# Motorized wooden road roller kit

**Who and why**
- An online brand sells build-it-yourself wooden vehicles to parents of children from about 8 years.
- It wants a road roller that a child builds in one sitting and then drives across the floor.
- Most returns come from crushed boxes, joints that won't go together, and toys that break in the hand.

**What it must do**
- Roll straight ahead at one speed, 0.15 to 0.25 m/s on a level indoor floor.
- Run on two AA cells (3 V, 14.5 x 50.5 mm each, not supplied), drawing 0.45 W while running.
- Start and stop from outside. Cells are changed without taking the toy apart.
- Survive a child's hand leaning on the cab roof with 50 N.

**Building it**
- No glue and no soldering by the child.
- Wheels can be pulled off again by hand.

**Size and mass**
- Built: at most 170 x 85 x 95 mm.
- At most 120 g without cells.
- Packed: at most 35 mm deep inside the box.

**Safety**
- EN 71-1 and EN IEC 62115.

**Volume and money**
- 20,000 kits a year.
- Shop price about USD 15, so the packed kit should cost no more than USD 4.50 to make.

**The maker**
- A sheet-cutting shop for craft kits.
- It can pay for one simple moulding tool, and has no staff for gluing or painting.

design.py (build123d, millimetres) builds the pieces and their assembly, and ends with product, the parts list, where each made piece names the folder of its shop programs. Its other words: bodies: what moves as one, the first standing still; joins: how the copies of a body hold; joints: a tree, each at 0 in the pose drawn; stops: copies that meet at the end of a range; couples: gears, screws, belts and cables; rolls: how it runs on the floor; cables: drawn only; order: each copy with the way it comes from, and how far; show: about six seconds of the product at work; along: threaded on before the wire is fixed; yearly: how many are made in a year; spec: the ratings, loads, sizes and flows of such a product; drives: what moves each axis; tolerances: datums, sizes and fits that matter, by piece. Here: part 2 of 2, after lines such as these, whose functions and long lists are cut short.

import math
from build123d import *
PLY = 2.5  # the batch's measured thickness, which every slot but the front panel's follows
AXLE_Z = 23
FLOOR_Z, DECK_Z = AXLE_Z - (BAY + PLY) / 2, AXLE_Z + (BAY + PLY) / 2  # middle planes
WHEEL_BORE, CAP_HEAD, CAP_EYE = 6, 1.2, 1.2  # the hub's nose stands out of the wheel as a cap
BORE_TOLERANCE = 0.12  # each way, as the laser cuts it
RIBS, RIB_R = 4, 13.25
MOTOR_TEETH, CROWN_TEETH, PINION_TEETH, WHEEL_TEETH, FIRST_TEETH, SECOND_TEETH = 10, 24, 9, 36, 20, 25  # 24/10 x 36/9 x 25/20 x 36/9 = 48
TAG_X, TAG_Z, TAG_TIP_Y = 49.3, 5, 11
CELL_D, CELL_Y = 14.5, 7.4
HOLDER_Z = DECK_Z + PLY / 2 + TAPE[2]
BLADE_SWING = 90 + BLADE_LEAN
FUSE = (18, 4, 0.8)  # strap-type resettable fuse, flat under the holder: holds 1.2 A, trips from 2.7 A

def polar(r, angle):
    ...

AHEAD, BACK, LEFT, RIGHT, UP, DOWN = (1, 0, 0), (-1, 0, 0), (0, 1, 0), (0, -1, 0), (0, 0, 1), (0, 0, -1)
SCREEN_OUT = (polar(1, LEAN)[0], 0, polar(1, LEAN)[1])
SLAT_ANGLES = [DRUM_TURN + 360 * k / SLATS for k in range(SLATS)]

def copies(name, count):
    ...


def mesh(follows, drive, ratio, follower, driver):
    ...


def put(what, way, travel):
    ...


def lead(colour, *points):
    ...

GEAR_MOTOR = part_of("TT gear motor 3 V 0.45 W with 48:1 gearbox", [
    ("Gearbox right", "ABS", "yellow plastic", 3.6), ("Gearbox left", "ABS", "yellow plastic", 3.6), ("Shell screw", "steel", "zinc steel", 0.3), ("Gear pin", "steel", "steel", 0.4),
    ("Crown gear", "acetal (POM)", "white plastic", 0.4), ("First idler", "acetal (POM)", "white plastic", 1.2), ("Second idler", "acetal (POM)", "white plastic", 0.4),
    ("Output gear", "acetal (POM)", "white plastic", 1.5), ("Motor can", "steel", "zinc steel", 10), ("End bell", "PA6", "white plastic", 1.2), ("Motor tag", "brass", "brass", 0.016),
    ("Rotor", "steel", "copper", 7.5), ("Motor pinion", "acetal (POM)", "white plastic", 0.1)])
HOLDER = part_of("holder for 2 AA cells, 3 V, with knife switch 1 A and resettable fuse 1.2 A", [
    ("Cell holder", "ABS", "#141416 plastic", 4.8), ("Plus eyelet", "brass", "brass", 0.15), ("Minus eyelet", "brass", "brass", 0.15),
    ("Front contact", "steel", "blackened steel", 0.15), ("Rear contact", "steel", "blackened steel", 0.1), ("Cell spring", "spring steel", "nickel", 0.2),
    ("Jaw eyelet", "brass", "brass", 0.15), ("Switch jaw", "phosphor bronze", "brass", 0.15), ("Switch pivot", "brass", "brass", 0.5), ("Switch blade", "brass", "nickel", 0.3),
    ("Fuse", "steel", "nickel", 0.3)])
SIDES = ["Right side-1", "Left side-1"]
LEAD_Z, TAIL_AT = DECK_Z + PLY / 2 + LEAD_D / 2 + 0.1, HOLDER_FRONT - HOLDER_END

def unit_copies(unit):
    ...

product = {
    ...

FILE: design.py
    "couples": [
        mesh("second idler", "rear axle", -WHEEL_TEETH / PINION_TEETH, "Second idler-1", "Output gear-1"),
        mesh("first idler", "second idler", -SECOND_TEETH / FIRST_TEETH, "First idler-1", "Second idler-1"),
        mesh("crown gear", "first idler", -WHEEL_TEETH / PINION_TEETH, "Crown gear-1", "First idler-1"),
        mesh("rotor", "crown gear", -CROWN_TEETH / MOTOR_TEETH, "Motor pinion-1", "Crown gear-1"),
    ],
    # The peak is the stall torque on 3 V; a level floor asks about 0.005 N m, and the wheels slip before the motor stalls.
    # The speed is that without load (rotor 4320 rpm, axle 90); on the floor it is about 465 degrees a second, or 0.19 m/s
    "drives": [{"joint": "rear axle", "by": ["Motor can-1", "Rotor-1"], "rated": 0.015, "peak": 0.039, "speed": 540, "brake": False}],
    "rolls": {"along": list(AHEAD), "wheels": [["rear axle", "Wheel-1"], ["drum", "Drum disc-1"]], "driven_by": "rear axle"},
    # One rail: 3 V from the user's two AA cells (the kit comes with an empty holder), 0.15 A running and 0.7 A stalled.
    # One loop: left front contact (plus), fuse, red lead, upper motor tag, motor, lower tag, black lead, right front contact (minus),
    # right cell, jaw, knife blade, pivot, left cell. The blade is the stop control; there is no board, brake or sensor.
    # it is for alkaline cells only, whose own resistance limits the current; the fuse guards against a short on others.
    # The fuse and the black lead are soldered to the contacts' tails, the red lead to the fuse, and both leads to the motor's tags; the solder is not drawn
    "cables": [
        lead("red", ((25, -1, HOLDER_Z - FUSE[2] - 0.5), (1, 0, -0.1)), ((38, -1, LEAD_Z), AHEAD), ((42.8, 5.2, LEAD_Z), (0.5, 1, 0)),
             ((46.4, 10.2, LEAD_Z), (1, 1.1, 0)), ((50.5, 13.2, LEAD_Z), (1, 0.35, 0)), ((55, 14, DECK_Z - 2.4), (0, -0.25, -1)), ((TAG_X + 0.8, TAG_TIP_Y - 0.5, AXLE_Z + TAG_Z + 0.6), (-1, -0.5, -0.2))),
        lead("black", ((TAIL_AT, -CELL_Y, HOLDER_Z - 1), (1, 0.5, -0.2)), ((43, -2, LEAD_Z), (0.15, 1, 0)), ((44.3, 4.5, LEAD_Z), (0.5, 1, 0)), ((46.8, 8, LEAD_Z), (1, 1, 0)),
             ((50.5, 10.4, LEAD_Z), (1, 0.2, 0)), ((55.4, 10.6, DECK_Z - 3), DOWN), ((55.4, 10.6, AXLE_Z + 1), DOWN), ((TAG_X + 0.8, TAG_TIP_Y - 0.6, AXLE_Z - TAG_Z + 0.6), BACK)),
    ],
    "order": [
        {"put": ["Floor-1"]},
        {"group": "motor", "steps": [{"put": unit_copies(GEAR_MOTOR)}, put("Motor cheek-1", RIGHT, 25),
                                     put(copies("Motor bolt", 2), RIGHT, 30), put(copies("Motor nut", 2), LEFT, 10)]},
        put("@motor", UP, 20),
        put("Deck-1", UP, 20),
        put("Tail panel-1", BACK, 15),
        put(copies("Foam tape", 2), UP, 10),
        put(unit_copies(HOLDER), UP, 20),
        put("Front panel-1", UP, 40),
        # Each side is lowered into the gap beside the front panel's ear and then pressed on the tabs.
        *[{"put": [side], "path": [[0, k * (PLY + 0.5), 0], [0, k * (PLY + 0.5), 60]]} for side, k in zip(SIDES, (-1, 1))],
        put("Panel screw-1", AHEAD, 20),
        put("Windscreen-1", SCREEN_OUT, 15),
        put("Roof-1", UP, 15),
        *[put(f"{name}-{k}", out, 15) for name in ("Wheel hub", "Wheel") for k, out in ((1, RIGHT), (2, LEFT))],
        put("Rail-1", RIGHT, 15),
        put(["Front crossbar-1", "Drum stub-1"], LEFT, 15),
        put("Drum beam-1", LEFT, 25),
        {"group": "drum", "steps": [{"put": ["Drum disc-1"]}, put(copies("Drum rib", RIBS), LEFT, 10), put("Drum disc-2", LEFT, 10),
                                    *[put(f"Drum slat-{k + 1}", (polar(1, angle)[0], 0, polar(1, angle)[1]), 10) for k, angle in enumerate(SLAT_ANGLES)]]},
        put("@drum", LEFT, 70),
        put("Drum stub-2", LEFT, 25),
        put("Rail-2", LEFT, 15),
    ],
    "show": [{"move": {"switch": BLADE_SWING}, "seconds": 0.8}, {"move": {"rear axle": 1800}, "seconds": 4, "steady": True}, {"move": {"switch": 0}, "seconds": 0.8}],
    "tolerances": {"Wheel": {"features": [{"at": [WHEEL_BORE / 2, 0, PLY / 2], "size": [-BORE_TOLERANCE, BORE_TOLERANCE]}]}},
    "spec": {"size": [156, 76, 82], "grams": 100, "volts": 3, "watts": 0.45,
             "loads": [{"on": "Roof-1", "newtons": 50, "way": list(DOWN)}]},  # a hand that leans on the cab
}
